**Motorised leg cycle with foot and ankle supports**

**Who and why**
- A rehabilitation research group builds about 20 a year for its own trials.
- A motor moves the legs of a person seated on their own stool. Each pedal holds foot, ankle and calf in line.

**Performance**
- 10 to 60 rpm, both ways; 15 N m steady, 30 N m short peaks.
- Foot circle at least 190 mm across.
- Each pedal carries a 15 kg resting leg and a 500 N downward push.
- About 10 hours' use a week.

**Fit**
- Shoes to 300 mm long; calves 350 to 380 mm round.
- Ankle angle set by hand without tools, and held against 150 N at the calf.

**Size and mass**
- At most 550 mm wide over everything; base within 600 x 450 mm.
- At most 12 kg without the supply box.
- The base comes off without tools for transport.

**Safety**
- No tipping or sliding at 15 N m, even with light legs that rest 90 N on each pedal.
- If a leg resists beyond the steady torque, the drive lets go within 50 ms. It never restarts by itself.
- Without power, the legs can be turned free by hand.
- Crank angle is known at switch-on, without a search turn.
- Fingers are kept out of the moving drive.
- Electronics withstand vertical drips (IPX1).

**Interfaces**
- The laboratory's 24 V supply box, with its own stop button, through an 8 mm cable; at most 350 W.
- USB to the laboratory's computer.

**Cost**
- Aim: €4,000 per machine for materials, bought units and outside work.

**Maker**
- A small mechatronics workshop with printing, welding, machining and sheet work. Regular suppliers cover casting, moulding, forging, extrusion, grinding, textiles, coating and circuit boards.

**Design reasoning**

**What the leg does to the machine**

I choose a 108 mm crank, which gives a 216 mm foot circle. At 15 N m the pedal pushes with 15 / 0.108 = 139 N, and at 30 N m with 278 N. The 500 N push is the structural load.

A 170 mm cycle crank would need less force, but the heel hangs about 123 mm below the pedal axis with the toe 49° up. Should that happen at the bottom of the circle, with the crank axis 327 mm above the floor, the short crank leaves about 96 mm under the heel. The long one would leave 34 mm, hardly more than the 33 mm height of the base's bars. Raising the axis would make the machine easier to tip.

**Keeping the motor out of the width**

A motor lying across the frame takes about 148 mm with its shaft and lead outlets. The side plates would then stand about 150 mm apart instead of 80, and the machine would grow from about 490 to 560 mm wide. So the motor hangs down inside the rear leg, tilted 18.5°, and drives the crank shaft through spiral bevel gears. A worm would turn the corner too, but a self-locking one would trap the leg when power fails.

The pedals stand 332 mm apart. Their stiff parts reach 74 mm inward from the pedal's middle and clear the crank screw's head by about 10 mm.

**Torque from motor to foot**

The gear motor gives 190 rpm, 5.5 N m rated and 11 N m peak. Bevel gears of 45 and 15 teeth at 96% turn that into 63 rpm, 15.8 N m and 31.7 N m. There is no brake.

The pinion runs in two 6004 bearings of its own, so the gearhead carries torque only. A magnetic ring on the crank shaft gives an absolute angle to 18 bits.

**A rough frame around an accurate one**

Gears need bores that stay in line, and a welded sheet frame does not promise that. I separate the two jobs. Two 5 mm cheeks, doweled to milled top and motor plates, form a small gear frame in 6061. It bolts between two 3 mm side plates of 5052. Laser cutting and folding suit 20 frames a year and the cost aim; milling whole side frames from plate would waste most of the metal.

The crank bearings sit in flanged housings outside the cheeks, 96 mm apart. A 500 N push at 166 mm from the middle loads the nearer one with 500 x 214 / 96 = 1.1 kN.

**Shaft, cranks and spindles**

The shaft is 42CrMo4, turned, milled and ground. Wheel and encoder ring are bored 22 mm, so they pass over the 20 mm bearing seats and slide onto their own. At the root of the end square, 500 N x 111.5 mm gives at most 110 MPa.

The 7075 cranks draw up a square taper, which leaves no play. The spindle's weakest section is its 12.5 mm thread relief: 500 N x 87 mm / 192 mm³ = 227 MPa, against a yield of about 750 MPa for heat-treated 42CrMo4. The left pedal thread is left-handed. Because the machine also pedals backward, both threads get locker.

**Holding foot and ankle**

A milled aluminium body carries the pedal bearings. The foot shell is screwed to its top and, through a wall under the heel, to its back, so the heel's moment goes into metal. The shoe has 305 mm between toe wall and heel cup.

A steel stay straddles the body and carries the calf cuff. A 150 N load at the calf, 327 mm above the pivot, makes 49 N m, or 24.5 N m a side. Friction plates of 9.5 mm mean radius would need some 17 kN of clamping at a coefficient of 0.15, far beyond a hand knob. Serrated plates with 72 teeth hold by shape and set in 5° steps.

A printed strut with shin, instep and toe plates spreads the straps' pull over foam. Teeth between strut and shin plate set its height in 3 mm steps.

**Thirteen nylon shapes, no moulds**

The shells, cuffs, plates, anchors and covers are thirteen different shapes. If one simple mould cost €8,000, it would add €400 to each of a year's machines. Sintered PA12 needs no tools and allows ribs, sockets and undercuts; walls are mostly 2 to 4 mm. Pads are cut from flat foam, and straps are sewn webbing. Gear motor, bevel set, encoder, bearings, serrated plates and lock pins are bought.

**A base that comes off by hand**

Two folded channels, 470 mm apart, slide into slots at the plates' ends. Threaded lock pins clamp them to the foot flanges. A steel block of 0.5 kg on the front channel balances the motor and drive board, which hang behind the middle.

The feet stand 392 mm apart. At 328 mm, almost under the pedals, a 500 N push about 35 mm outside a pedal's middle would tip the machine sideways. With a crank pointing forward, one foot takes about 365 N of a 500 N push and the machine's weight. At the side plate that gives 365 N x 155 mm / 370 mm³ = 153 MPa, against about 193 MPa yield. A push at the shell's edge raises it to about 180 MPa.

**Electronics, leads and letting go**

The drive board sits under the sloping rear web. A 40 x 20 mm pad, 8 mm thick when fitted, carries up to 5 W into the web with about 17 K across it. The cover is shut at its upper end, and every opening faces down.

The supply cable enters through a gland below the board. The motor lead is clipped to the right plate, and the thin USB and hand-button leads to the web. No cable crosses a moving joint.

A latch in hardware cuts the drive at once above 32 N m, and after 30 ms above 16 N m. Lost supply, a stalled controller or the hand stop also trips it. Only a new press on the start button resets it.

**Building and servicing it**

1. Weld the webs between the side plates, then bolt in the bare gear frame.
2. Fit the left housing, bevel wheel and mesh guard. Slide the shaft through the wheel, then fit the right housing.
3. Turn the pinion into mesh from below, screw on the gear motor, and close the gear frame's front and rear with their covers.
4. Fit board and cover as one unit, then bars, cranks and the finished pedals.

The gears run on brushed open-gear grease, renewed every 100 hours: about every ten weeks. The front cover comes off for it.

**Check against the brief**

- Speed: met by the rating, 63 rpm against 60. Torque: 15.8 and 31.7 N m against 15 and 30, but on an assumed 96%; to be measured. The stop circuit lets peaks above 16 N m last 30 ms.
- Foot circle: met, 216 mm against 190.
- 15 kg leg and 500 N push: a central push keeps the metal sections worked above below yield. At the shell's edge the floor bar is only 7% under it, so a stronger bar has to be worked out, as has fatigue in shaft and spindle. The whole pedal is to be tested. The printed heel is estimated to sink about 2 mm under 500 N; to be tested. The machine's own 112 N lets the push stand 112 x 196 / 500 = 44 mm outside the feet before it tips sideways. That is 74 mm outside the pedal's middle, beyond the shell's edge at 69 mm, if the machine weighs at least 10.2 kg.
- Shoe: met, 305 mm of room for 300. Calf range: to be tested on legs.
- Ankle setting: made by hand and held by teeth. I estimate 230 MPa at the stay's worst spot, against 355; to be tested.
- Width: met, about 490 mm of 550. Base: met, 516 x 446 mm within 600 x 450, and it comes off without tools.
- Mass: estimated at 11.4 kg, of which 0.5 kg is ballast; to be weighed.
- Tipping: missed for light legs. Machine and legs weigh 292 N, which gives 292 x 0.235 = 69 N m of hold. With the crank upright the frame tips at about 17 N m. At the worst angle, where the leg also pulls upward, the lever is 511 mm and it tips at 14.5 N m. Bars 550 mm apart would raise that to about 16 N m. But an empty pedal carried round upside down, whose strut already meets the front bar, would then drive its shin plate and calf band into it. How the base can grow clear of the pedals has to be worked out before release; the model keeps the bars 470 mm apart. Until then the drive must be limited to 12 N m for such users, as mass and balance are estimates.
- Sliding: needs a friction coefficient of about 0.54; to be tested.
- Letting go: designed for 30 ms; to be tested. No self-restart: met by the latch. Hand turning: nothing locks the drive, but the effort through its 48:1 gearing is to be measured.
- Angle at switch-on: met by the absolute ring on the crank shaft.
- Fingers: met at the gears, not at the cranks. These pass the head bolts' ends with 14 mm between, where a finger can be caught; a guard there has to be designed before release. A hood covers the mesh, and two screwed-on printed covers close the gear frame's front and rear, where the wheel could otherwise be touched. The largest opening left is a notch of 8 x 9 mm, through which the encoder's lead passes. Straps are fitted and the machine is lifted only with the drive stopped.
- IPX1: to be tested.
- Supply: 24 V and 350 W by estimate, exactly the limit, so the controller must cap the current; to be measured. Gland for the 8 mm cable, and USB lead: met.
- Weekly use: the steady torque is within the motor's rating; the life of the regreased gears is to be tested.
- Cost: not costed; to be worked out from quotes. Folded sheet, printed nylon and stock drive units serve it.

One risk remains outside these targets. An empty pedal topples and can strike the floor or a floor bar, and no sensor checks that both feet are in. The start button may be pressed only when they are; otherwise the trip acts at about 150 N. Before release the stop loop must sense both feet; how the signal leaves the turning pedals, and at what cost, has to be worked out, and the sensing tried with either pedal empty. So far this need is missed: the model has no such sensing.

design.py (build123d, millimetres) builds the pieces and their assembly, and ends with product, the parts list, where each made piece names the folder of its shop programs. Its other words: bodies: what moves as one, the first standing still; joins: how the copies of a body hold; joints: a tree, each at 0 in the pose drawn; after: joints that move first; holds_by: the pair that keeps a setting, or hand, or load; flexible: thin and springy; couples: gears, screws, belts and cables; cables: drawn only; order: each copy with the way it comes from, and how far; show: about six seconds of the product at work; slings: cloth or cord fast to two bodies; carries: the load of its use; yearly: how many are made in a year; spec: the ratings, loads, sizes and flows of such a product; drives: what moves each axis; tools: tool points with their payload. Part 1 of 3:

FILE: design.py
"""Motorised leg cycle: a welded sheet frame, a bevel-geared crank drive and two pedals with ankle-foot orthoses.

+x points to the user, -y to the user's left. Where a piece comes twice, the first copy is the left one.
"""

import math
from functools import cache

from build123d import *


SIDES = (-1, 1)
UP = (Align.CENTER, Align.CENTER, Align.MIN)
DOWN = (Align.CENTER, Align.CENTER, Align.MAX)
CLEAR = {3: 3.4, 4: 4.5, 5: 5.5, 6: 6.6}  # ISO 273 clearance holes
PITCH = {3: 0.5, 4: 0.7, 5: 0.8, 6: 1, 8: 1.25}
SINK = 2.25  # countersink over screw diameter, for ISO 10642
LEAD_IN = 0.5
PRESS = 0.02  # N7 seats of the bearings' outer rings, and the dowels' tight holes
TIGHT = 0.01  # k5 seats of the main bearings' inner rings
SLIP = 0.02  # g6 seats in H7 bores, and h9 keys in JS9 keyways

CRANK_ANGLE = 20  # right crank, from upright toward the user
TOE_UP = {-1: 31, 1: 33}

# Frame
SHEET, BEND_R = 3, 3
HALF_GAP = 40
AXIS_Z, HEAD_R, SLOPE = 327, 77, 61
HUB_HOLE = 78
HEAD_TILT, HEAD_BOLTS = 18.5, 95
WINDOW_R = 5
BIG_WINDOW_HALF, BIG_WINDOW_Z, BIG_WINDOW_SLOPE, BIG_WINDOW_TOP_R = 180, 61, 47, 25
SMALL_WINDOW = [(108, 184), (129, 184), (86, 262), (39, 262)]
FLANGE_Y, FLANGE_END = 69, 251
FLANGE_HOLES, FLANGE_HOLE_Y = [(58, 5), (199, 3.5)], 58  # x and diameter
NOTCH_X, NOTCH_MOUTH, NOTCH_Y, NOTCH_R = 161, 30, 49, 8
FRONT_TOP, FRONT_WEB, TAB, TAB_PLAY = 152, 76, 24, 0.25  # down the sloping edge from the head
REAR_TOP, REAR_WEB, LEAD_CLIPS = 125, 170, [(30, 160), (-30, 160)]
WEB_TOP = {-1: FRONT_TOP, 1: REAR_TOP}
GLAND_AT, GLAND_HOLE = 152, 16.2  # M16 gland, down from the rear web's top
CLIP_X, CLIP_Z = 55, 37

# Floor bars
BAR_X, BAR_L, BAR_W, SLOT_SPARE = 235, 446, 46, 0.6
BAR_H = 16  # legs long enough for the brake's die and the pedal load
BAR_SLOT, BAR_SLOT_Y, BAR_MARK = (7, 18), 111, 3
PIN_Y, PIN_D, PIN_L = 60, 6, 25
CLINCH = (8.7, 0.9, 11, 4)  # M6 self-clinching nut under the flange: shank and body
BUSH_D, BUSH_SPIGOT, BUSH_PRESS, BUSH_BORE = 14, 10, 0.05, 7  # the bore takes up the welded frame's width
BUSH_PROUD = 0.2  # of the bar's legs: bar and bush fill the slot, and the pin's thread clamps both to the flange
BALLAST, BALLAST_SCREW_Y, BALLAST_TAP = (40, 62, 25), 20, 15  # on the front bar; the rear one has the same holes
FOOT_Y = 196
FOOT_D, FOOT_H, FOOT_STUD, FOOT_NUT = 25, 25, 18, 5.2  # the nut carries the bar and locks the foot's levelling
BAR_TOP = FOOT_H + FOOT_NUT + SHEET
FLANGE_TOP = BAR_TOP - BAR_H - BUSH_PROUD
BUSH_L = BAR_TOP - SHEET - FLANGE_TOP
SLOT_END = BAR_X - BAR_W / 2 - SLOT_SPARE

# Gear frame
CHEEK, CHEEK_T, CHEEK_R = 124, 5, 14
TIE_L, TIE_T, TOP_EDGE = 84, 12, 3
TOP_HOLE, TOP_HOLE_AT = 2, (27, 11)
TIE_SCREW_X, TIE_TAP, DOWEL_D, DOWEL_L, DOWEL_DEEP, DOWEL_HOLE = 33, 12, 4, 12, 7.5, 9
TIE_W = 2 * (HALF_GAP - CHEEK_T)
TIE_Z = (CHEEK - TIE_T) / 2
HOUSING, HOUSING_T, HOUSING_CORNERS, HOUSING_SCREWS, HOUSING_CBORE = 56, 8, 75, 44, (9, 5)
BOSS_D, BOSS_H = 48, 20
SPIGOT_D, SPIGOT_L, SPIGOT_PLAY, LIP_BORE = 52, 4, 0.03, 34
MAIN_BEARING = (20, 27, 42, 12)  # 6004: bore, inner ring, outside, width
MAIN_BEARING_Y = 42
SHIM = 0.5  # DIN 988, picked from 0.1 to 1 by depth gauge, to the mounting distances marked on the gears
HUB_SHIM, PINION_SHIM = (30, 41.9), (20.1, 28)
GEAR_COVER_T, GEAR_COVER_X, GEAR_COVER_R, GEAR_COVER_PLAY = 2.5, (30, 59), 12.5, 0.3
GEAR_COVER_SCREWS, GUARD_SCREW_WAY, READER_LEAD_WAY = (36, 18), (40, 24), (9, 8)

# Drive
MODULE, WHEEL_TEETH, PINION_TEETH = 2, 45, 15
FACE_W, SPIRAL, PRESSURE, SHIFT, BACKLASH = 15, 35, 24, 0.3, 0.25  # pressure angle in the transverse section
WHEEL_FRONT, WHEEL_RIM = 12, 21  # from the cone apex
WHEEL_HUB, WHEEL_NOSE = 41, 1  # the hub nests in the left housing's bore, which centres the wheel for the shaft
PINION_FRONT, PINION_HUB, PINION_BEARING_AT, PINION_LIP = 31, 25, 54, 38  # the teeth are cut on a solid shank that runs in two 6004 bearings
SHANK_GROOVE, SHANK_TAIL, SHANK_BORE_DEEP = 19, 3.5, 29  # DIN 471, 20 x 1.2; the gearhead's shaft ends 16 below the teeth
WHEEL_KEY, PINION_KEY = (6, 20, 3.5, 2.8), (4, 20, 2.5, 1.8)  # DIN 6885: width, length, depth in shaft and in hub
GEARHEAD_D, GEARHEAD_L, GEARHEAD_RATIO, GEARHEAD_SHAFT = 56, 65, 16, 12
GEARHEAD_FLANGE, GEARHEAD_PILOT, GEARHEAD_SCREWS, GEARHEAD_CORNER = (57, 8), 38.1, 47.14, 4  # NEMA 23
PINION_HOUSING_L, OUTPUT_SHOULDER, OUTPUT_END = 31, 3, 30
MOTOR_D, MOTOR_L = 60, 48
GUARD_W, GUARD_Y, GUARD_H, GUARD_WALL, GUARD_GAP = 52, (-21, 22), 28, 2, 3
GUARD_FOOT, GUARD_HOLES, GUARD_BOSS, GUARD_CLEAR = (82, 12, 3), [(-35, 8), (35, 8)], (9, 11), 4.2
RING_D, RING_W, RING_HUB, RING_L, RING_SET, RING_Y = 50.9, 10, 35, 18, 14, 34.5  # encoder ring
READER, READER_X, READER_SCREW_X, READER_SCREWS = (25, 35, 10), 26, 43, 28
COLLAR_D, SPACER_D = 28, 26
HUB_BORE, SEAT_STEP = 22, 1.5  # wheel and encoder ring pass clear over the bearing seats, and slide onto seats of their own, which end so far short of their outer faces
SHAFT_D = MAIN_BEARING[0]
WHEEL_BACK, SPACER_L = MAIN_BEARING_Y, MAIN_BEARING_Y - RING_Y
PINION_BEARINGS = (PINION_BEARING_AT, PINION_BEARING_AT + MAIN_BEARING[3] + SPACER_L)
PINION_SEAT = PINION_BEARINGS[1] + MAIN_BEARING[3]
PINION_BACK = PINION_SEAT + SHIM + SHANK_TAIL
GEARHEAD_AT = CHEEK / 2 + PINION_HOUSING_L
KEY_Y = (WHEEL_FRONT + WHEEL_BACK) / 2
BEVEL_RATIO = WHEEL_TEETH / PINION_TEETH

# Cranks and spindles
CRANK, CRANK_Y, CRANK_T = 108, 79, 14
CRANK_HUB_D, CRANK_END_D, CRANK_HOLE, CRANK_HOLE_AT = 38, 30, 8, 78
SQUARE, SQUARE_TAPER, SQUARE_L, SQUARE_CORNERS = 15, 2, 19.5, (18.3, 19.4)  # across the tip, and degrees a side, as on a cycle's axle
SQUARE_DRAWN, POCKET_R, POCKET_DEEP = 0.04, 2.7, 19  # the screw draws the crank 0.6 up the taper, so tight across the flats
SHAFT_TAP, CRANK_HUB_T = 16, 23
BEARING_SEAT = MAIN_BEARING_Y + MAIN_BEARING[3]
SHOULDER_Y = BEARING_SEAT + SHIM
PEDAL_THREAD, PEDAL_PITCH = 14.29, 1.27  # 9/16 inch x 20 to ISO 6695: right-handed on the right, left-handed on the left
SPINDLE_COLLAR, SPINDLE_FLATS, FLATS_FROM, FLATS_TO, SPINDLE_NECK, SPINDLE_WAIST, NUT_THREAD = 18, 15, 3, 12, 15.5, 11.5, 11
PEDAL_BEARING, END_FLOAT = (12, 15.8, 24, 6), 0.1  # 6901
PEDAL_Y = 166

# Pedal: x toward the heel and z up, from the spindle under the middle of the foot
BODY_W, BODY_TOP, BODY_HALF, BODY_FLANGE, BODY_R, LUG_R = 101, 15, 27, 8, 16, 13
BODY_SCREWS, BODY_TAP = (40, 56), 10
CIRCLIP_AT, CIRCLIP_GROOVE, CIRCLIP_SLOT, CIRCLIP_T = 20, 25.2, 1.3, 1.2  # DIN 472, 24 x 1.2
PIVOT = (22, -14)
BODY_BACK = PIVOT[0] + LUG_R
APRON_T, APRON_LOW, APRON_Z, APRON_PITCH, APRON_TAP = 6, -12, -5, 30, 13  # the shell's heel ribs end in a wall that is screwed to the body's back
ROSETTE_D, ROSETTE_BORE, ROSETTE_RING, ROSETTE_T = 24, 9, 14, 3  # serrated locking plates; the thickness is to the middle of the teeth
ROSETTE_TEETH, ROSETTE_FLANK = 72, 30
ROSETTE_PIN, ROSETTE_PIN_L, ROSETTE_PINS, ROSETTE_HOLE = 4, 3.8, [(0, -8), (0, 8)], 6
SHELL_W, SHELL_WALL, SHELL_TOE, SHELL_CORNER, SHELL_TUCK, SHELL_BEAD = 138, 4, -128, 58, 4, 0.8
SHELL_LOWER = [(-134, 28), (-102, 21), (-55, 11), (0, 5), (55, 2), (100, 5), (128, 15)]
SHELL_UPPER = [(122, 42), (100, 40), (80, 34), (55, 27), (20, 26), (-6, 30), (-28, 41), (-46, 40), (-72, 36), (-102, 41), (-134, 47)]
SHELL_CREASE = [(-80, 12), (-56, 21), (-30, 33), (-6, 25), (20, 22), (55, 23), (80, 30), (100, 36), (118, 39), (130, 44)]  # the rim stands proud above it
FLOOR_T, FLOOR_TOE, FLOOR_KNEE, FLOOR_RISE, FLOOR_HEEL, FLOOR_W, STAY_WAY = 4, -96, -45, 9, 118, 105, (35, 96)
FLOOR_TAIL, TAIL_W = 166, 76  # carries the heel cup
RIBS, RIB_T, RAIL_H, RAIL_T, RAIL_FROM, TREAD_STEP = [(14, FLOOR_TAIL - 10), (46, FLOOR_HEEL - 6)], 4, 11, 4, -24, 12  # y and rear end of each rib
EAR, EAR_FIELD, EAR_BOSS = (124, 28), (46, 18, 0.8), (14, 13, 1)  # length between centres, width, and depth or height
EAR_FIELD_RISE = 10
SOLE = BODY_TOP + FLOOR_T
SHOE_ROOM = 305  # from the toe wall to the back of the heel cup, for the 300 mm shoe
HEEL_W, HEEL_WALL, HEEL_FRONT, HEEL_LOW, HEEL_HIGH, HEEL_FLOOR = 102, 3.5, 94, 36, 74, 3
HEEL_BACK = SHELL_TOE + SHELL_WALL + SHOE_ROOM + HEEL_WALL
HEEL_HOLES, TRUNNION_D, INSERT_HOLE = [(104, -30), (104, 30)], 12, (6, 9)
REFLECTOR, REFLECTOR_Z = (32, 11, 2), 37
STAY_W, STAY_T, STAY_ANGLE, STAY_EYE, STAY_SQUARE = 16, 4, 40, 14, 6.8
STAY_R = BODY_W / 2 + 2 * ROSETTE_T
TONGUE_ROOT, TONGUE_W, TONGUE_TOP, TONGUE_CORNER, CUFF_SCREWS = 76, 28, 68, 7, (-28, 54)
PIVOT_BOLT = 130
KNOB_SPAN, KNOB_HUB, KNOB_H, KNOB_TURN = 34, 18, 13, -20

# Instep strut, by its underside
STRUT_BASE, STRUT_LEDGE, STRUT_ROOT, STRUT_CREST, STRUT_H = 31, 3, 23, 19, 11
STRUT_R, STRUT_TOE, STRUT_SHIN = 125, 80, 77
TOE_SLOPE, STRAP_SLOPE, SHIN_SLOPE = 12, 42.5, 84
STRUT_ABOVE_EAR = 134
STRUT_SLOT, SHIN_SCREWS = (18, 69), (37, 61)
HEAD_POCKET = (7.4, 3)  # keeps each bolt from turning under the glued pad while the strut is set
RACK_PITCH, RACK_DEEP, RACK_W, SEAT_TEETH, RACK_STEPS = 3, 1, 20, 5, range(-7, 4)  # teeth hold the shin plate's height, so its nuts are only snug
TOE_STRAP_AT = 38

# Instep plates and pads: inside radius, half width, length and corner radius
PLATE_T, PAD_T, HOOK_T, HOOK_CORNER, HOOK_BORDER, SADDLE = 3, 6, 1, 2, 0.8, 2
INSTEP_PLATE, TOE_PLATE = (41, 50, 62, 18), (47, 42, 46, 14)
INSTEP_PAD, TOE_PAD = (35, 56, 92, 22), (41, 54, 62, 16)
INSTEP_HOOK, TOE_HOOK = (9, 44, 46), (7, 32, 36)  # half width, length, angle from the crown
SADDLE_L, SADDLE_SCREWS, SADDLE_CLIP = 44, 18, (2.5, 7, 4.5)

# Straps and anchors
STRAP_W, STRAP_T, STRAP_BEND, LAYER_GAP = 25, 1.2, 2, 0.05
SEWN_FROM, SEWN_PART, TAIL_FLARE, TOE_TAIL, TAIL_HANG = 10, 0.8, 3, 45, -105
ANCHOR_HEAD, ANCHOR_STEM, ANCHOR_EYE, ANCHOR_FLARE, ANCHOR_CORNER = 39, 22, 16, (17, 9), 3  # the flare's ends lie so far under the bar
ANCHOR_T, ANCHOR_BAR, BAR_BLEND, SLOT_UNDER, PRONG_OVER = 8, 7, 1.5, 7, 6  # bar and prongs bear the 280 N of the drive's peak on a tight strap
EAR_LINK_T, EAR_SWELL, EAR_STOP = 4, (30, 42), 55  # the link is thin between calf stay and shell, and its head is the stay's front stop
EAR_ANCHOR, TOE_ANCHOR, TOE_ANCHOR_Y, TOE_ANCHOR_DROP = 64, 30, 62, 73
SOCKET_DEEP, SOCKET_WALL, SOCKET_PLAY, SOCKET_FLOOR = 13, 4, 0.2, 7  # the socket takes the strap's side pull, the screw only its lift
SHOULDER_X, SHOULDER_INSIDE, SHOULDER_TOP, CELL, CELL_PITCH = (-93, -73), 50, 35, (14, 4, 7), 5.5  # ahead of each toe anchor, with two cells: length, width and depth
EAR_INSIDE = SHELL_W / 2 - SHELL_WALL
ANCHOR_BOSS = EAR_INSIDE - HEEL_W / 2

# Shin guard and calf cuff: z along the shin, from the end of the strut's bend
SHIN_R, SHIN_PAD_T = 74, 8
SHIN_PAD = [(76, 2), (83, 100), (83, 176)]
SHIN_PLATE_T, SHIN_SEAT = 3, 5
SHIN_LOW, SHIN_MID, SHIN_HIGH = 22, 78, 162
SHIN_RIB, SHIN_GUSSET = (11, 7, 12), (26, 44)  # root, crest and height; half widths between the horns
SHIN_RIBS, RIB_BEVEL = (19, 32, 45), 4  # degrees from the front; the first pair ends under the band
SHIN_CORNER, RIB_BLEND = 16, 2.5  # the outer ribs are the plate's edges, and sweep round its corners
SHIN_HOOK, SHIN_HOOK_AT, SHIN_HOOK_ANGLE = (26, 20), (26, 138), 36  # half width and length
BAND_LOW, BAND_W, BAND_T, BAND_BEND, TAB_W, TAB_SEWN, TAB_STEP = 80, 45, 2, 3, 42, 18, 6
CALF_R, LEG_DEEP, CUFF_T, LINER_T = 60, 112, 3.5, 8  # inside the liner, and from shin pad to liner: a calf of 345 to 390 round
CUFF_WAIST, CUFF_SADDLE = 52, 5
CUFF = [(36, -58), (72, -8), (72, 48), (CUFF_WAIST, 72), (CUFF_WAIST, 132), (70, 143), (70, 163)]
LINER = [(33, -56), (67, -8), (67, 48), (46, 72), (46, 132), (66, 144), (66, 166)]
CUFF_R, CUFF_AT = CALF_R + LINER_T + CUFF_T, LEG_DEEP - SHIN_R - CALF_R
STAY_AT = CUFF_R + CUFF_SADDLE - STAY_R  # behind the cuff's axis
SHIN_OUT = SHIN_R + SHIN_PAD_T

# Drive board and its cover
BOARD, BOARD_T, BOARD_AT, STANDOFF, STANDOFF_AF = (70, 110), 1.6, 59, 8, 5.5
BOARD_HOLES = [(x, y) for x in (-31, 31) for y in (-51, 37)]
GAP_PAD, GAP_PAD_AT = (40, 20, 9), (-13, 12)  # leads the half bridges' heat into the rear web
COVER_H, COVER_WALL, COVER_PLAY, POST_D, POST_FLOOR = 42, 2, 1, 8.5, 2.8
GASKET_T, GASKET_W, COVER_RIM = 3, 4, 2  # the cover's rim squeezes the gasket by a third
PLUG_WAY = (70, 31)  # width and height, in the cover's lower end; it passes the USB plug's body
SOCKET_WINDOW, DRIP_LIP = (44, 22), 6  # in the cover's overhanging face, under a lip that sheds what falls on its closed upper end
VENT, VENT_PITCH, VENTS, VENTS_AT = (44, 3), 7, 11, 8
PORTS = {"usb": 17, "motor": -2.5, "supply": -19.5, "stop": -30.6}  # x along the lower edge
SOCKETS, SOCKET_Y = {"hall": -9, "encoder": 9}, -48  # upright, behind the window


def sin(degrees):
    return math.sin(math.radians(degrees))


def cos(degrees):
    return math.cos(math.radians(degrees))


def tan(degrees):
    return math.tan(math.radians(degrees))


def facing(side, y, x=0, z=0):
    """A place y from the middle plane, whose z points outward on that side."""
    return Pos(x, side * y, z) * Rot(-90 * side, 0, 0)


def square(size):
    return [(a * size / 2, b * size / 2) for a in SIDES for b in SIDES]


def on_edge(end, down, inward=0):
    """A point (x, z) on the frame's front (-1) or rear (1) edge."""
    r = HEAD_R - inward
    return end * (r * sin(SLOPE) + down * cos(SLOPE)), AXIS_Z + r * cos(SLOPE) - down * sin(SLOPE)


def web_place(end):
    """The middle of a web's upper edge, on its inner face: y runs down the slope, z into the frame."""
    x, z = on_edge(end, WEB_TOP[end], SHEET)
    return Location(Plane((x, 0, z), x_dir=(0, end, 0), z_dir=(-end * sin(SLOPE), 0, -cos(SLOPE))))


def on_strut(slope, ahead=0, below=0):
    """A place under the strut where it has that slope, or further toward the toes: x points down into the leg, z toward the knee."""
    centre = STRUT_ABOVE_EAR + STRUT_R
    x = EAR[0] - centre * sin(STRAP_SLOPE) + (STRUT_R + below) * sin(slope) - ahead * cos(slope)
    z = EAR[1] + centre * cos(STRAP_SLOPE) - (STRUT_R + below) * cos(slope) - ahead * sin(slope)
    return Pos(x, 0, z) * Rot(0, 90 - slope, 0)


HEAD = Pos(0, 0, AXIS_Z) * Rot(0, -HEAD_TILT, 0)
SHAFT = Pos(0, 0, AXIS_Z) * Rot(0, CRANK_ANGLE, 0)
PINION = HEAD * Rot(0, 0, -90 - BEVEL_RATIO * (CRANK_ANGLE + HEAD_TILT - 180 / WHEEL_TEETH))
PEDAL = {s: Pos(s * CRANK * sin(CRANK_ANGLE), s * PEDAL_Y, AXIS_Z + s * CRANK * cos(CRANK_ANGLE)) * Rot(0, TOE_UP[s], 0) for s in SIDES}
DRIVER = web_place(1) * Pos(0, BOARD_AT, 0)
SHIN = on_strut(SHIN_SLOPE, below=SHIN_OUT + SHIN_SEAT)
CALF = SHIN * Pos(CUFF_AT, 0, 0)
STAY = CALF * Pos(STAY_AT, 0, 0)
FRONT = Rot(0, 0, 180)
INSTEP = on_strut(STRAP_SLOPE, below=SADDLE + PLATE_T + INSTEP_PLATE[0]) * FRONT
TOE = on_strut(TOE_SLOPE, TOE_STRAP_AT, SADDLE + PLATE_T + TOE_PLATE[0]) * FRONT
STRUT = on_strut(STRAP_SLOPE)
EAR_LINE = Pos(EAR[0], 0, EAR[1]) * Rot(0, -STRAP_SLOPE, 0)
TOE_SEAT = on_strut(TOE_SLOPE, TOE_STRAP_AT, TOE_ANCHOR_DROP) * Rot(0, -90, 0)
STAY_PIVOT = (STAY.inverse() * Pos(PIVOT[0], 0, PIVOT[1])).position
STAY_RISE = STAY_ANGLE + 90 - SHIN_SLOPE
STAY_APEX = STAY_PIVOT.Z + (math.pi / 2 * (STAY_R + STAY_T / 2) - STAY_PIVOT.X) * tan(STAY_RISE)


# ---- Frame ----


def plate_outline(clip_hole):
    """The upright part of a side plate, as (x, z), down to the start of its bend."""
    tip = on_edge(1, (on_edge(1, 0)[1] - BAR_TOP) / sin(SLOPE))[0]
    with BuildSketch() as outline:
        with BuildLine():
            half = [on_edge(1, 0), (tip, BAR_TOP), (SLOT_END, BAR_TOP), (SLOT_END, FLANGE_TOP + BEND_R)]
            Polyline(*half, *[(-x, z) for x, z in reversed(half)])
            ThreePointArc(on_edge(-1, 0), (0, AXIS_Z + HEAD_R), on_edge(1, 0))
        make_face()
        fillet(outline.vertices().sort_by(Axis.X)[::len(outline.vertices()) - 1], 1)
        for end, length in ((-1, FRONT_WEB), (1, REAR_WEB)):  # notches for the webs' tabs
            for down in (WEB_TOP[end] + TAB / 2, WEB_TOP[end] + length - TAB / 2):
                with Locations(on_edge(end, down)):
                    Rectangle(TAB + 2 * TAB_PLAY, 2 * SHEET, rotation=-end * SLOPE, mode=Mode.SUBTRACT)
        with BuildSketch(mode=Mode.SUBTRACT) as big:
            Polygon((-BIG_WINDOW_HALF, BIG_WINDOW_Z), (BIG_WINDOW_HALF, BIG_WINDOW_Z), (0, BIG_WINDOW_Z + BIG_WINDOW_HALF * tan(BIG_WINDOW_SLOPE)), align=None)
            fillet(big.vertices().group_by(Axis.Y)[0], WINDOW_R / 2)
            fillet(big.vertices().sort_by(Axis.Y)[-1], BIG_WINDOW_TOP_R)
        with BuildSketch(mode=Mode.SUBTRACT) as small:
            Polygon(*SMALL_WINDOW, align=None)
            fillet(small.vertices(), WINDOW_R)
            mirror(about=Plane.YZ)
        with Locations(Location((0, AXIS_Z), HEAD_TILT)):
            Circle(HUB_HOLE / 2, mode=Mode.SUBTRACT)
            with Locations(*square(HEAD_BOLTS)):
                Circle(CLEAR[6] / 2, mode=Mode.SUBTRACT)
        if clip_hole:
            with Locations((CLIP_X, CLIP_Z)):
                Circle(CLEAR[4] / 2, mode=Mode.SUBTRACT)
    return outline.sketch


def flange_outline():
    """The foot flange of a side plate, as (x, y) from the middle plane, from the end of its bend."""
    root = HALF_GAP + SHEET + BEND_R
    with BuildSketch() as outline:
        with Locations((0, root)):
            Rectangle(2 * FLANGE_END, FLANGE_Y - root, align=(Align.CENTER, Align.MIN))
        fillet(outline.vertices(), 3)
        with BuildSketch(mode=Mode.SUBTRACT) as notch:
            with Locations((NOTCH_X, FLANGE_Y)):
                Trapezoid(NOTCH_MOUTH, FLANGE_Y - NOTCH_Y, 78, rotation=180, align=(Align.CENTER, Align.MIN))
            fillet(notch.vertices().group_by(Axis.Y)[0], NOTCH_R)
            mirror(about=Plane.YZ)
        for x, d in FLANGE_HOLES:
            with Locations((-x, FLANGE_HOLE_Y), (x, FLANGE_HOLE_Y)):
                Circle(d / 2, mode=Mode.SUBTRACT)
        with Locations((-BAR_X, PIN_Y), (BAR_X, PIN_Y)):
            Circle(CLINCH[0] / 2, mode=Mode.SUBTRACT)
    return outline.sketch


def side_plate(clip_hole):
    """The right-hand form; the origin lies on the floor under the inner face."""
    wall, flange = plate_outline(clip_hole), flange_outline()
    with BuildPart() as plate:
        with BuildSketch(Plane.XZ):
            add(wall)
        extrude(amount=-SHEET)
        with BuildSketch(Plane.YZ):
            with Locations((SHEET + BEND_R, FLANGE_TOP + BEND_R)):
                Circle(BEND_R + SHEET)
                Circle(BEND_R, mode=Mode.SUBTRACT)
                Rectangle(BEND_R + SHEET, BEND_R + SHEET, align=Align.MAX, mode=Mode.INTERSECT)
        extrude(amount=SLOT_END, both=True)
        with BuildSketch(Plane((0, -HALF_GAP, FLANGE_TOP))):
            add(flange)
        extrude(amount=-SHEET)
    return plate.part


def make_right_plate():
    return side_plate(True)


def make_left_plate():
    right = side_plate(False)
    with BuildPart() as plate:
        mirror(right, about=Plane.XZ)
    return plate.part


def web_outline(length):
    with BuildSketch() as outline:
        Rectangle(2 * HALF_GAP, length, align=(Align.CENTER, Align.MIN))
        with Locations((0, TAB / 2), (0, length - TAB / 2)):
            Rectangle(2 * (HALF_GAP + SHEET) + 2, TAB)  # the tabs stand proud, as filler for their welds
    return outline.sketch


def make_front_web():
    outline = web_outline(FRONT_WEB)
    with BuildPart() as web:
        extrude(outline, -SHEET)
    return web.part


def make_rear_web():
    outline = web_outline(REAR_WEB)
    with BuildPart() as web:
        extrude(outline, -SHEET)
        with Locations((0, GLAND_AT)):
            Hole(GLAND_HOLE / 2)
        with Locations(*[(x, BOARD_AT + y) for x, y in BOARD_HOLES]):
            Hole(CLEAR[3] / 2)
        with Locations(*LEAD_CLIPS):
            Hole(CLEAR[4] / 2)
    return web.part


def make_floor_bar():
    with BuildPart() as bar:
        with BuildSketch(Plane.XZ) as channel:
            Rectangle(BAR_W, BAR_H, align=(Align.CENTER, Align.MAX))
            fillet(channel.vertices().group_by(Axis.Y)[-1], BEND_R + SHEET)
            with Locations((0, -SHEET)):
                RectangleRounded(BAR_W - 2 * SHEET, 2 * BAR_H, BEND_R, align=(Align.CENTER, Align.MAX), mode=Mode.SUBTRACT)
        extrude(amount=BAR_L / 2, both=True)
        with BuildSketch():
            Circle(BAR_MARK / 2)
            with GridLocations(0, 2 * BALLAST_SCREW_Y, 1, 2):
                Circle(CLEAR[6] / 2)
            with GridLocations(0, 2 * PIN_Y, 1, 2):
                Circle(BUSH_SPIGOT / 2)
            with GridLocations(0, 2 * BAR_SLOT_Y, 1, 2):
                Rectangle(*BAR_SLOT)
            with GridLocations(0, 2 * FOOT_Y, 1, 2):
                Circle(6 / 2)  # M6
        extrude(amount=-SHEET, mode=Mode.SUBTRACT)
    return bar.part


def make_ballast():
    """It lies on the front bar, between the side plates, and balances the motor behind the middle."""
    with BuildPart() as block:
        Box(*BALLAST, align=UP)
        chamfer(block.edges().group_by(Axis.Z)[-1], 1)
        with Locations(*[Location((0, s * BALLAST_SCREW_Y, 0), (180, 0, 0)) for s in SIDES]):
            Hole(6 / 2, BALLAST_TAP)  # M6
    return block.part


def make_bar_bush():
    """Keeps the pin from crushing the channel; its shoulder lies on z = 0, under the bar's back."""
    spigot, top, c = BUSH_SPIGOT + BUSH_PRESS, SHEET - BUSH_PROUD, LEAD_IN
    return turned([(BUSH_BORE, -BUSH_L), (BUSH_D - 2 * c, -BUSH_L), (BUSH_D, c - BUSH_L), (BUSH_D, 0), (spigot, 0), (spigot, top - c), (spigot - 2 * c, top), (BUSH_BORE, top)])


# ---- Gear frame ----

TIE_SCREWS = [(x, y) for x in (-TIE_SCREW_X, TIE_SCREW_X) for y in (-TIE_Z, TIE_Z)]
READER_HOLES = [(READER_SCREW_X, s * READER_SCREWS / 2) for s in SIDES]
GEARHEAD_HOLES = square(GEARHEAD_SCREWS)
GEAR_COVER_HOLES = [(a * GEAR_COVER_SCREWS[0], b * GEAR_COVER_SCREWS[1]) for a in SIDES for b in SIDES]  # the front cover's come first


def cheek_outline():
    with BuildSketch() as outline:
        RectangleRounded(CHEEK, CHEEK, CHEEK_R)
        with Locations(*square(HEAD_BOLTS)):
            Circle(CLEAR[6] / 2, mode=Mode.SUBTRACT)
    return outline.sketch


def make_cheek():
    """The outer face lies on z = 0."""
    outline = cheek_outline()
    with BuildPart() as cheek:
        extrude(outline, -CHEEK_T)
        CounterSinkHole(SPIGOT_D / 2, SPIGOT_D / 2 + LEAD_IN, counter_sink_angle=90)
        with Locations(*square(HOUSING_SCREWS)):
            Hole(5 / 2)  # M5
        with Locations(*READER_HOLES):
            Hole(3 / 2)  # M3
        with Locations(*TIE_SCREWS):
            CounterSinkHole(CLEAR[4] / 2, SINK * 4 / 2, counter_sink_angle=90)
        with Locations((0, -TIE_Z), (0, TIE_Z)):
            Hole(DOWEL_D / 2)
    return cheek.part


def tie_plate():
    with BuildPart() as plate:
        Box(TIE_L, TIE_W, TIE_T)
        for side in SIDES:
            with Locations(facing(side, TIE_W / 2)):
                Hole((DOWEL_D - PRESS) / 2, DOWEL_HOLE)
                with GridLocations(2 * TIE_SCREW_X, 0, 2, 1):
                    Hole(4 / 2, TIE_TAP)  # M4
    return plate.part


def make_top_plate():
    blank = tie_plate()
    with BuildPart() as plate:
        add(blank)
        chamfer(plate.faces().sort_by(Axis.Z)[0].edges().filter_by(Axis.Y), TIE_T - TOP_EDGE)
        with Locations(TOP_HOLE_AT):
            Hole(TOP_HOLE / 2)
        with Locations(*GEAR_COVER_HOLES):
            Hole(4 / 2)  # M4
    return plate.part


PLATE_SEAT, PINION_HOUSING_SEAT = CHEEK / 2 - PINION_BEARING_AT, PINION_SEAT - CHEEK / 2


def make_motor_plate():
    """The pinion's upper bearing stands out of its housing and locates it in this plate."""
    blank = tie_plate()
    with BuildPart() as plate:
        add(blank)
        with Locations(Location((0, 0, -TIE_T / 2), (180, 0, 0))):
            CounterSinkHole(MAIN_BEARING[2] / 2, MAIN_BEARING[2] / 2 + LEAD_IN, PLATE_SEAT, 90)
        Hole(PINION_LIP / 2)
        with Locations(*GEARHEAD_HOLES):
            Hole(5 / 2)  # M5
        with Locations(*GUARD_HOLES):
            Hole(GUARD_CLEAR / 2)
        with Locations(*GEAR_COVER_HOLES):
            Hole(4 / 2)  # M4
    return plate.part


def pinion_housing_outline():
    with BuildSketch() as outline:
        RectangleRounded(GEARHEAD_FLANGE[0], GEARHEAD_FLANGE[0], GEARHEAD_CORNER)
    return outline.sketch


def make_pinion_housing():
    """Takes the pinion's tooth forces, so that the gearhead's shaft carries torque alone; its upper face lies on z = 0."""
    outline = pinion_housing_outline()
    with BuildPart() as housing:
        extrude(outline, -PINION_HOUSING_L)
        CounterSinkHole((MAIN_BEARING[2] - PRESS) / 2, MAIN_BEARING[2] / 2 + LEAD_IN, PINION_HOUSING_SEAT, 90)
        with Locations(Location((0, 0, -PINION_HOUSING_L), (180, 0, 0))):
            CounterSinkHole(GEARHEAD_PILOT / 2, GEARHEAD_PILOT / 2 + LEAD_IN, counter_sink_angle=90)
        with Locations(*GEARHEAD_HOLES):
            Hole(CLEAR[5] / 2)
    return housing.part


def gear_cover(lead_way):
    """Closes the gear frame's open end toward +x; it slides on between the cheeks, over the top plate and under the motor plate."""
    (near, far), t = GEAR_COVER_X, GEAR_COVER_T
    with BuildPart() as cover:
        with BuildSketch(Plane.XZ):
            RectangleRounded(2 * far, CHEEK + 2 * t, GEAR_COVER_R)
            RectangleRounded(2 * (far - t), CHEEK, GEAR_COVER_R - t, mode=Mode.SUBTRACT)
            with Locations((near, 0)):
                Rectangle(far, 2 * CHEEK, align=(Align.MIN, Align.CENTER), mode=Mode.INTERSECT)
        extrude(amount=TIE_W / 2 - GEAR_COVER_PLAY, both=True)
        with Locations(*GEAR_COVER_HOLES[2:]):
            Hole(CLEAR[4] / 2)
        with Locations((0, 0, -CHEEK / 2)):  # room for the guard screws' heads
            Box(2 * GUARD_SCREW_WAY[0], GUARD_SCREW_WAY[1], 4 * t, mode=Mode.SUBTRACT)
        if lead_way:
            with Locations((far, TIE_W / 2, 0)):
                Box(4 * t, 2 * READER_LEAD_WAY[0], READER_LEAD_WAY[1], mode=Mode.SUBTRACT)
    return cover.part


def make_front_gear_cover():
    return gear_cover(False)


def make_rear_gear_cover():
    """With a notch for the encoder's lead."""
    return gear_cover(True)


HOUSING_SEAT = BEARING_SEAT + SHIM - HALF_GAP


def turned(profile):
    """A solid of revolution about z, from (diameter, z) points."""
    with BuildPart() as solid:
        with BuildSketch(Plane.XZ):
            with BuildLine():
                Polyline(*[(d / 2, z) for d, z in profile], close=True)
            make_face()
        revolve(axis=Axis.Z)
    return solid.part


def make_bearing_housing():
    """The flange's seat lies on z = 0."""
    spigot, bore, c = SPIGOT_D - SPIGOT_PLAY, MAIN_BEARING[2] - PRESS, LEAD_IN
    blank = turned([(bore + 2 * c, -SPIGOT_L), (spigot - 2 * c, -SPIGOT_L), (spigot, c - SPIGOT_L), (spigot, 0), (HOUSING_CORNERS, 0), (HOUSING_CORNERS, HOUSING_T), (BOSS_D, HOUSING_T),
                    (BOSS_D, BOSS_H - 1), (BOSS_D - 2, BOSS_H), (LIP_BORE, BOSS_H), (LIP_BORE, HOUSING_SEAT), (bore, HOUSING_SEAT), (bore, c - SPIGOT_L)])
    with BuildPart() as housing:
        add(blank)
        Box(HOUSING, HOUSING, 2 * BOSS_H, mode=Mode.INTERSECT)
        with Locations(*[(x, y, HOUSING_T) for x, y in square(HOUSING_SCREWS)]):
            CounterBoreHole(CLEAR[5] / 2, HOUSING_CBORE[0] / 2, HOUSING_CBORE[1])
    return housing.part


# ---- Shaft, cranks and spindles ----

SHAFT_END = SHOULDER_Y + SQUARE_L
SQUARE_ROOT = SQUARE + 2 * SQUARE_L * tan(SQUARE_TAPER)
POCKET_MOUTH = SQUARE - SQUARE_DRAWN + 2 * (SHAFT_END - CRANK_Y + CRANK_HUB_T) * tan(SQUARE_TAPER)
COLLAR = (-WHEEL_FRONT, RING_Y - RING_L)
HUB_SEAT, HUB_SEAT_ENDS = HUB_BORE - SLIP, {-1: WHEEL_BACK - SEAT_STEP, 1: RING_Y - SEAT_STEP}
SEAT_RAMP = (HUB_BORE - SHAFT_D) / 2
SHAFT_KEY = Plane((0, HUB_BORE / 2 - WHEEL_KEY[2], -KEY_Y), x_dir=(0, 0, 1), z_dir=(0, 1, 0))


def make_crank_shaft():
    """The axis is z, which points to the user's right. Wheel, collar, encoder ring and spacer lie between the two bearings."""
    seat, (tip, root) = SHAFT_D + TIGHT, SQUARE_CORNERS
    end = lambda s: [(HUB_SEAT, s * HUB_SEAT_ENDS[s]), (seat, s * (HUB_SEAT_ENDS[s] + SEAT_RAMP)), (seat, s * (SHOULDER_Y - LEAD_IN)), (root, s * SHOULDER_Y),
                     (tip, s * (SHAFT_END - 1)), (tip - 2, s * SHAFT_END), (0, s * SHAFT_END)]
    blank = turned([*reversed(end(-1)), (HUB_SEAT, COLLAR[0]), (COLLAR_D, COLLAR[0]), (COLLAR_D, COLLAR[1]), (HUB_SEAT, COLLAR[1]), *end(1)])
    with BuildPart() as flats:
        Cylinder(SHAFT_D, SQUARE_L, align=UP)
        with BuildSketch():
            Rectangle(SQUARE_ROOT, SQUARE_ROOT)
        extrude(amount=SQUARE_L, taper=SQUARE_TAPER, mode=Mode.SUBTRACT)
    with BuildPart() as shaft:
        add(blank)
        for flip in (Rot(0, 0, 0), Rot(180, 0, 0)):
            with Locations(flip * Pos(0, 0, SHOULDER_Y)):
                add(flats.part, mode=Mode.SUBTRACT)
            with Locations(flip * Pos(0, 0, SHAFT_END)):
                Hole(6 / 2, SHAFT_TAP)  # M6
        with BuildSketch(SHAFT_KEY):
            SlotOverall(WHEEL_KEY[1], WHEEL_KEY[0])
        extrude(amount=WHEEL_KEY[0], mode=Mode.SUBTRACT)
    return shaft.part


SPACER_BORE = SHAFT_D + 0.1


def make_spacer():
    with BuildPart() as spacer:
        Cylinder(SPACER_D / 2, SPACER_L, align=UP)
        Hole(SPACER_BORE / 2)
    return spacer.part


def crank_outline():
    taper = math.degrees(math.asin((CRANK_HUB_D - CRANK_END_D) / 2 / CRANK))
    hub = [(s * CRANK_HUB_D / 2 * cos(taper), -CRANK_HUB_D / 2 * sin(taper)) for s in SIDES]
    eye = [(s * CRANK_END_D / 2 * cos(taper), -CRANK - CRANK_END_D / 2 * sin(taper)) for s in SIDES]
    with BuildSketch() as outline:
        with BuildLine():
            ThreePointArc(hub[0], (0, CRANK_HUB_D / 2), hub[1])
            Line(hub[1], eye[1])
            ThreePointArc(eye[1], (0, -CRANK - CRANK_END_D / 2), eye[0])
            Line(eye[0], hub[0])
        make_face()
    return outline.sketch


CRANK_EDGE, CRANK_BOSS = 1.5, 32


def make_crank():
    """The outer face lies on z = 0; the arm points to -y."""
    outline = crank_outline()
    with BuildPart() as crank:
        extrude(outline, -CRANK_T)
        fillet(crank.edges().group_by(Axis.Z)[-1], CRANK_EDGE)
        Cylinder(CRANK_BOSS / 2, CRANK_HUB_T, align=DOWN)
        with BuildSketch(Plane.XY.offset(-CRANK_HUB_T)):
            RectangleRounded(POCKET_MOUTH, POCKET_MOUTH, POCKET_R)
        extrude(amount=POCKET_DEEP, taper=SQUARE_TAPER, mode=Mode.SUBTRACT)
        Hole(CLEAR[6] / 2)
        with Locations((0, -CRANK)):
            Hole(PEDAL_THREAD / 2)
        with Locations((0, -CRANK_HOLE_AT)):
            Hole(CRANK_HOLE / 2)
    return crank.part


def make_left_crank():
    """As the right one, with a left-hand pedal thread."""
    return make_crank()


BEARING_OUT = BODY_W / 2 - CIRCLIP_AT + PEDAL_BEARING[3]  # from the middle of the pedal to a bearing's outer face
SPINDLE_SEATS = (PEDAL_Y - CRANK_Y - BEARING_OUT, PEDAL_Y - CRANK_Y + BEARING_OUT + END_FLOAT)
SPINDLE_END = SPINDLE_SEATS[1] + NUT_THREAD + 1.5
RELIEF_W, PEDAL_RELIEF, NUT_RELIEF = 2, 12.5, 6.3
NECK_FROM, NECK_TO, SEAT_L = FLATS_TO + 2, FLATS_TO + 8, PEDAL_BEARING[3] + 1


def make_spindle():
    """The collar's seat on the crank lies on z = 0."""
    (inner, outer), bore, seat = SPINDLE_SEATS, PEDAL_BEARING[0], SEAT_L
    blank = turned([(0, -CRANK_T), (PEDAL_THREAD - 2, -CRANK_T), (PEDAL_THREAD, 1 - CRANK_T), (PEDAL_THREAD, -RELIEF_W), (PEDAL_RELIEF, -RELIEF_W), (PEDAL_RELIEF, 0), (SPINDLE_COLLAR, 0),
                    (SPINDLE_COLLAR, NECK_FROM), (SPINDLE_NECK, NECK_TO), (SPINDLE_NECK, inner), (bore, inner), (bore, inner + seat), (SPINDLE_WAIST, inner + seat + 1),
                    (SPINDLE_WAIST, outer - seat - 1), (bore, outer - seat), (bore, outer - LEAD_IN), (bore - 2 * LEAD_IN, outer), (NUT_RELIEF, outer), (NUT_RELIEF, outer + RELIEF_W), (8, outer + RELIEF_W),
                    (8, SPINDLE_END - 1), (6, SPINDLE_END), (0, SPINDLE_END)])
    with BuildPart() as spindle:
        add(blank)
        with Locations(*[(s * (SPINDLE_FLATS + SPINDLE_COLLAR) / 2, 0, FLATS_FROM) for s in SIDES]):
            Box(SPINDLE_COLLAR, SPINDLE_COLLAR, FLATS_TO - FLATS_FROM, align=UP, mode=Mode.SUBTRACT)
    return spindle.part


def make_left_spindle():
    """As the right one, with a left-hand pedal thread."""
    return make_spindle()


# ---- Paths round pins: straps, the band and the pedal body's outline ----


def runs(pins):
    """The heading and length of each straight between pins (x, y, radius); a negative radius is passed clockwise."""
    found = []
    for (x0, y0, r0), (x1, y1, r1) in zip(pins, pins[1:]):
        far = math.hypot(x1 - x0, y1 - y0)
        found.append((math.degrees(math.atan2(y1 - y0, x1 - x0) + math.asin((r0 - r1) / far)), math.sqrt(far**2 - (r0 - r1) ** 2)))
    return found


def turn(before, after, radius):
    return (after - before) % 360 if radius > 0 else -((before - after) % 360)


def rim(pin, heading, aside=0):
    return pin[0] + (pin[2] + aside) * sin(heading), pin[1] - (pin[2] + aside) * cos(heading)


def ribbon(pins, thickness):
    """The edge view of a strip whose middle runs from the first pin, round the others, to the last."""
    headings = [heading for heading, _ in runs(pins)]
    with BuildSketch() as edge_view:
        with BuildLine():
            for aside in (-thickness / 2, thickness / 2):
                for a, b, heading in zip(pins, pins[1:], headings):
                    Line(rim(a, heading, aside), rim(b, heading, aside))
                for pin, before, after in zip(pins[1:], headings, headings[1:]):
                    ThreePointArc(rim(pin, before, aside), rim(pin, before + turn(before, after, pin[2]) / 2, aside), rim(pin, after, aside))
            for pin, heading in ((pins[0], headings[0]), (pins[-1], headings[-1])):
                Line(rim(pin, heading, -thickness / 2), rim(pin, heading, thickness / 2))
        make_face()
    return edge_view.sketch


# ---- Pedal ----

BODY_HOLES = [(a * BODY_SCREWS[0] / 2, b * BODY_SCREWS[1] / 2) for a in SIDES for b in SIDES]
APRON_HOLES = [Location((BODY_BACK, k * APRON_PITCH, APRON_Z), (0, 90, 0)) for k in (-1, 0, 1)]

ROSETTE = Pos(PIVOT[0], 0, PIVOT[1]) * Rot(0, 90 - SHIN_SLOPE, 0)


def body_outline():
    """The pedal body's end view, as (x, z)."""
    pins = [(-BODY_HALF, BODY_TOP - BODY_FLANGE, 0), (0, 0, BODY_R), (*PIVOT, LUG_R), (BODY_BACK, BODY_TOP, 0)]
    headings = [heading for heading, _ in runs(pins)]
    with BuildSketch() as outline:
        with BuildLine():
            for a, b, heading in zip(pins, pins[1:], headings):
                Line(rim(a, heading), rim(b, heading))
            for pin, before, after in zip(pins[1:], headings, headings[1:]):
                ThreePointArc(rim(pin, before), rim(pin, before + turn(before, after, 1) / 2), rim(pin, after))
            Polyline(pins[-1][:2], (-BODY_HALF, BODY_TOP), pins[0][:2])
        make_face()
    return outline.sketch


def make_pedal_body():
    outline = body_outline()
    with BuildPart() as body:
        with BuildSketch(Plane.XZ):
            add(outline)
        extrude(amount=BODY_W / 2, both=True)
        for side in SIDES:
            with Locations(facing(side, BODY_W / 2)):
                CounterSinkHole((PEDAL_BEARING[2] - PRESS) / 2, PEDAL_BEARING[2] / 2 + LEAD_IN, counter_sink_angle=90)
            with Locations(facing(side, BODY_W / 2 - CIRCLIP_AT)):
                Cylinder(CIRCLIP_GROOVE / 2, CIRCLIP_SLOT, align=DOWN, mode=Mode.SUBTRACT)
            with Locations(ROSETTE * facing(side, BODY_W / 2)):
                Hole(CLEAR[6] / 2)
                with Locations(*ROSETTE_PINS):
                    Hole((ROSETTE_PIN - PRESS) / 2, ROSETTE_HOLE)
        with Locations(*[(x, y, BODY_TOP) for x, y in BODY_HOLES]):
            Hole(4 / 2, BODY_TAP)  # M4
        with Locations(*APRON_HOLES):
            Hole(5 / 2, APRON_TAP)  # M5
    return body.part


def tub(inset):
    """The shell's round-nosed outer form, or the room inside it; its sides tuck in below the sole."""
    with BuildPart() as form:
        for z, tuck in ((0, SHELL_TUCK), (SOLE, 0)):
            with BuildSketch(Plane.XY.offset(z)):
                with Locations((SHELL_TOE + inset + tuck, 0)):
                    RectangleRounded(3 * SHELL_W, SHELL_W - 2 * (inset + tuck), SHELL_CORNER - inset - tuck, align=(Align.MIN, Align.CENTER))
        loft(ruled=True)
        extrude(form.faces().sort_by(Axis.Z)[-1], 2 * SOLE)
    return form.part


def shell_wall():
    """The rim round the shoe; a bead and the shoulders at the toe anchors stand proud of its sides and of the toe bumper."""
    beyond, proud, outer, inner = (tub(inset) for inset in (-2 * SHELL_BEAD, -SHELL_BEAD, 0, SHELL_WALL))
    with BuildPart() as skin:
        add(beyond)
        add(outer, mode=Mode.SUBTRACT)
        with BuildSketch(Plane.XZ):
            with BuildLine():
                Spline(*SHELL_CREASE)
                Polyline(SHELL_CREASE[-1], (SHELL_CREASE[-1][0], 3 * SOLE), (SHELL_CREASE[0][0], 3 * SOLE), SHELL_CREASE[0])
            make_face()
        extrude(amount=SHELL_W, both=True, mode=Mode.SUBTRACT)
    with BuildPart() as wall:
        add(proud)
        add(inner, mode=Mode.SUBTRACT)
        with BuildSketch(Plane.XZ):
            with BuildLine():
                Spline(*SHELL_LOWER)
                ThreePointArc(SHELL_LOWER[-1], (EAR[0] + 13, EAR[1] + 2), SHELL_UPPER[0])
                Spline(*SHELL_UPPER)
                Line(SHELL_UPPER[-1], SHELL_LOWER[0])
            make_face()
            Circle(SPINDLE_NECK / 2 + 3, mode=Mode.SUBTRACT)
        extrude(amount=SHELL_W, both=True, mode=Mode.INTERSECT)
        add(skin.part, mode=Mode.SUBTRACT)
    return wall.part


def shell_rails():
    """They run in from the rim beside the shoe's waist, and stiffen the sole over the pedal body."""
    outside = FLOOR_W / 2 - 0.5
    with BuildPart() as rails:
        with BuildSketch(Plane.XY.offset(SOLE - 1)):
            edge = [(RAIL_FROM, EAR_INSIDE + RAIL_T / 2), (STAY_WAY[0], outside), (HEEL_FRONT - 2, outside)]
            Polygon(*[(x, y - RAIL_T) for x, y in edge], *reversed(edge), align=None)
            mirror(about=Plane.XZ)
        extrude(amount=2 * RAIL_H)
        with BuildSketch(Plane.XZ):
            Polygon((RAIL_FROM, 0), (HEEL_FRONT, 0), (HEEL_FRONT, SOLE + 1), (STAY_WAY[0] + LUG_R, SOLE + RAIL_H), (RAIL_FROM, SOLE + RAIL_H), align=None)
        extrude(amount=SHELL_W, both=True, mode=Mode.INTERSECT)
    return rails.part


def shell_shoulders(room):
    """They stand on the sole inside the rim, where the toe bumper begins."""
    (front, back), low = SHOULDER_X, SOLE + FLOOR_RISE / 2
    with BuildPart() as shoulders:
        with BuildSketch(Plane.XY.offset(low)):
            with Locations((front, SHOULDER_INSIDE)):
                RectangleRounded(back - front, SHELL_W / 2, ANCHOR_CORNER, align=Align.MIN)
        extrude(amount=SHOULDER_TOP - low)
        with BuildSketch(Plane.XY.offset(SHOULDER_TOP)):
            with Locations(((front + back) / 2, SHOULDER_INSIDE + CELL[1] + CELL_PITCH / 2)):
                with GridLocations(0, CELL_PITCH, 1, 2):
                    SlotOverall(*CELL[:2])
        extrude(amount=-CELL[2], mode=Mode.SUBTRACT)
        mirror(about=Plane.XZ)
        add(room, mode=Mode.INTERSECT)
    return shoulders.part

def make_foot_shell():
    wall, rails, middle = shell_wall(), shell_rails(), tub(SHELL_WALL / 2)
    shoulders = shell_shoulders(tub(SHELL_WALL - 1))
    with BuildPart() as floor:
        with BuildSketch(Plane.XZ):  # the sole turns up under the toes
            Polygon((FLOOR_HEEL, SOLE), (FLOOR_KNEE, SOLE), (FLOOR_TOE, SOLE + FLOOR_RISE), (FLOOR_TOE, BODY_TOP + FLOOR_RISE), (FLOOR_KNEE, BODY_TOP), (FLOOR_HEEL, BODY_TOP), align=None)
        extrude(amount=SHELL_W, both=True)
        add(middle, mode=Mode.INTERSECT)
        with BuildSketch(Plane.XY.offset(BODY_TOP)):
            with Locations((FLOOR_TAIL - TAIL_W, 0)):
                SlotOverall(2 * TAIL_W, TAIL_W)
        extrude(amount=FLOOR_T)
        with BuildSketch():  # ways for the calf stay
            with Locations(*[(STAY_WAY[0], s * (FLOOR_W + SHELL_W / 4) / 2) for s in SIDES]):
                RectangleRounded(STAY_WAY[1] - STAY_WAY[0], SHELL_W / 4, 3, align=(Align.MIN, Align.CENTER))
        extrude(amount=2 * SOLE, mode=Mode.SUBTRACT)
    with BuildPart() as shell:
        add([wall, floor.part, rails, shoulders])
        for y, end in [(s * y, end) for y, end in RIBS for s in SIDES]:  # gussets ahead of and behind the pedal body, which they locate
            with BuildSketch(Plane.XZ.offset(y)):
                Polygon((-BODY_HALF - 0.3, BODY_TOP + 1), (FLOOR_KNEE - 14, BODY_TOP + 3), (FLOOR_KNEE - 14, BODY_TOP), (-BODY_HALF - 0.3, -9), align=None)
                Polygon((BODY_BACK + APRON_T, BODY_TOP + 1), (BODY_BACK + APRON_T, APRON_LOW), (end, BODY_TOP - 3), (end, BODY_TOP + 1), align=None)
            extrude(amount=RIB_T / 2, both=True)
        with BuildSketch(Plane.XZ) as apron:
            with Locations((BODY_BACK, APRON_LOW)):
                Rectangle(APRON_T, BODY_TOP + 1 - APRON_LOW, align=Align.MIN)
            chamfer(apron.vertices().group_by(Axis.Y)[0].sort_by(Axis.X)[0], 2 * LEAD_IN)
        extrude(amount=RIBS[-1][0] + RIB_T / 2, both=True)
        with Locations(*[hole * Pos(0, 0, APRON_T) for hole in APRON_HOLES]):
            Hole(CLEAR[5] / 2, APRON_T)
        with BuildSketch(Plane.XY.offset(SOLE)):  # tread
            with Locations((2 * TREAD_STEP, 0)):
                with GridLocations(TREAD_STEP, 0, 11, 1):
                    SlotOverall(BODY_SCREWS[1] - 14, 3, rotation=90)
        extrude(amount=0.8)
        with Locations(*[(x, y, SOLE) for x, y in BODY_HOLES]):
            CounterSinkHole(CLEAR[4] / 2, SINK * 4 / 2, FLOOR_T, 90)
        with Locations(*[(x, y, SOLE) for x, y in HEEL_HOLES]):
            Hole(CLEAR[4] / 2, FLOOR_T)
        for side in SIDES:
            with Locations(TOE_SEAT * Pos(0, side * TOE_ANCHOR_Y, 0)):  # sockets of the toe anchors
                with Locations((0, -side * SOCKET_WALL / 2, -SOCKET_FLOOR - 1)):
                    Box(ANCHOR_STEM + 2 * SOCKET_WALL + 1, ANCHOR_T + SOCKET_WALL + SOCKET_PLAY, SOCKET_DEEP + SOCKET_FLOOR + 1, align=UP)
                Box(ANCHOR_STEM + 2 * SOCKET_PLAY, ANCHOR_T + 2 * SOCKET_PLAY, TOE_ANCHOR, align=UP, mode=Mode.SUBTRACT)
                with Locations((0, 0, SOCKET_DEEP)):
                    Box(ANCHOR_HEAD + 2, ANCHOR_T + 2 * SOCKET_PLAY, TOE_ANCHOR, align=UP, mode=Mode.SUBTRACT)
                Hole(CLEAR[3] / 2, 2 * SOCKET_FLOOR)
                with Locations((0, 0, -SOCKET_FLOOR)):
                    Cylinder(3.2, 2 * SOCKET_FLOOR, align=DOWN, mode=Mode.SUBTRACT)
            ear = Plane(facing(side, SHELL_W / 2, *EAR) * Rot(0, 0, -side * EAR_FIELD_RISE))
            with BuildSketch(ear):  # a shallow field, and the ear screw's boss in it
                with Locations((-EAR_FIELD[0] / 2, 0)):
                    SlotCenterToCenter(*EAR_FIELD[:2])
            extrude(amount=-EAR_FIELD[2], mode=Mode.SUBTRACT)
            with BuildSketch(ear.offset(EAR_BOSS[2])):
                with Locations((-EAR_BOSS[0] / 2, 0)):
                    SlotCenterToCenter(*EAR_BOSS[:2])
            extrude(amount=-SHELL_WALL)
            with Locations(ear):
                Hole(CLEAR[5] / 2, SHELL_WALL + 1)
        with Locations(Location((SHELL_TOE + 1, 0, REFLECTOR_Z), (0, -90, 0))):
            Box(REFLECTOR[1] + 0.6, REFLECTOR[0] + 0.6, REFLECTOR[2], align=UP, mode=Mode.SUBTRACT)
    return shell.part


def make_heel_cup():
    centre = HEEL_BACK - HEEL_W / 2

    def bowl(inset, floor):
        with BuildPart() as form:
            with BuildSketch(Plane.XY.offset(SOLE + floor)):
                with Locations((centre - HEEL_W / 2, 0)):
                    SlotCenterToCenter(HEEL_W, HEEL_W - 2 * inset)
            extrude(amount=HEEL_HIGH)
            fillet(form.edges().group_by(Axis.Z)[0], 9 - inset)
        return form.part

    outer, inner = bowl(0, 0), bowl(HEEL_WALL, HEEL_FLOOR)
    with BuildPart() as cup:
        add(outer)
        with Locations(*[facing(side, HEEL_W / 2, *EAR) for side in SIDES]):
            Cylinder(TRUNNION_D / 2 + 1, 10, align=DOWN)
        add(inner, mode=Mode.SUBTRACT)
        with BuildSketch(Plane.XZ):
            with BuildLine():
                Spline((HEEL_FRONT, HEEL_LOW - 8), (centre, HEEL_LOW + 6), (HEEL_BACK - 18, HEEL_HIGH - 8), (HEEL_BACK + 1, HEEL_HIGH))
                Polyline((HEEL_BACK + 1, HEEL_HIGH), (HEEL_BACK + 1, 0), (HEEL_FRONT, 0), (HEEL_FRONT, HEEL_LOW - 8))
            make_face()
        extrude(amount=HEEL_W, both=True, mode=Mode.INTERSECT)
        for side in SIDES:
            with Locations(facing(side, EAR_INSIDE, *EAR)):  # trunnions for the ear anchors, with holes for M5 heat-set inserts
                Cylinder(TRUNNION_D / 2, ANCHOR_BOSS, align=DOWN)
                Cylinder(INSERT_HOLE[0] / 2, INSERT_HOLE[1], align=DOWN, mode=Mode.SUBTRACT)
        with Locations(*[(x, y, SOLE + HEEL_FLOOR) for x, y in HEEL_HOLES]):
            CounterSinkHole(CLEAR[4] / 2, SINK * 4 / 2, HEEL_FLOOR, 90)
    return cup.part


def tongue_outline():
    return pad_outline([(TONGUE_ROOT / 2, STAY_APEX - TONGUE_ROOT / 2 * tan(STAY_RISE)), (TONGUE_W / 2, TONGUE_TOP)], TONGUE_CORNER)


def make_calf_stay():
    """A chevron of flat bar, rolled round its axis z, with a tapering tongue up the back of the cuff."""
    deep, start, middle = STAY_W / cos(STAY_RISE), STAY_PIVOT.Z - STAY_PIVOT.X * tan(STAY_RISE), STAY_R + STAY_T / 2
    tongue = wrapped(tongue_outline(), STAY_R - STAY_T / 2, 2 * STAY_T)
    with BuildPart() as chevron:
        for step in range(7):
            with BuildSketch(Plane.XZ.rotated((0, 0, 15 * step))):
                with Locations((middle, STAY_APEX + (start - STAY_APEX) * step / 6)):
                    Rectangle(3 * STAY_T, deep)
        loft()
        mirror(about=Plane.XZ)
        add(tongue)
    with BuildPart() as stay:
        with BuildSketch():
            Circle(STAY_R + STAY_T)
            Circle(STAY_R, mode=Mode.SUBTRACT)
        extrude(amount=-STAY_PIVOT.Z, both=True)
        add(chevron.part, mode=Mode.INTERSECT)
        for side in SIDES:
            with BuildSketch(Plane.XZ.offset(side * middle)):
                eye = [(STAY_PIVOT.X + s * STAY_W / 2 * sin(STAY_RISE), STAY_PIVOT.Z - s * STAY_W / 2 * cos(STAY_RISE)) for s in SIDES]
                Polygon(*eye, (0, start - deep / 2), (0, start + deep / 2), align=None)
                with Locations((STAY_PIVOT.X, STAY_PIVOT.Z)):
                    Circle(STAY_EYE)
                    Rectangle(STAY_SQUARE, STAY_SQUARE, mode=Mode.SUBTRACT)  # for the carriage bolt's neck
                    with Locations(*ROSETTE_PINS):
                        Circle((ROSETTE_PIN - PRESS) / 2, mode=Mode.SUBTRACT)
            extrude(amount=STAY_T / 2, both=True)
        with Locations(*[Location((STAY_R + STAY_T, 0, z), (0, 90, 0)) for z in CUFF_SCREWS]):
            Hole(CLEAR[4] / 2, 2 * STAY_T)
    return stay.part


# ---- Pieces that wrap round the leg ----


def pad_outline(side, radius):
    """A flat outline from the corners of its right side, bottom to top."""
    with BuildSketch() as outline:
        Polygon(*side, *[(-x, y) for x, y in reversed(side)], align=None)
        fillet(outline.vertices(), radius)
    return outline.sketch


def oblong(half, length, radius):
    return pad_outline([(half, -length / 2), (half, length / 2)], radius)


RUN_OUT = 0.1  # the corners' radii run out just past the ends
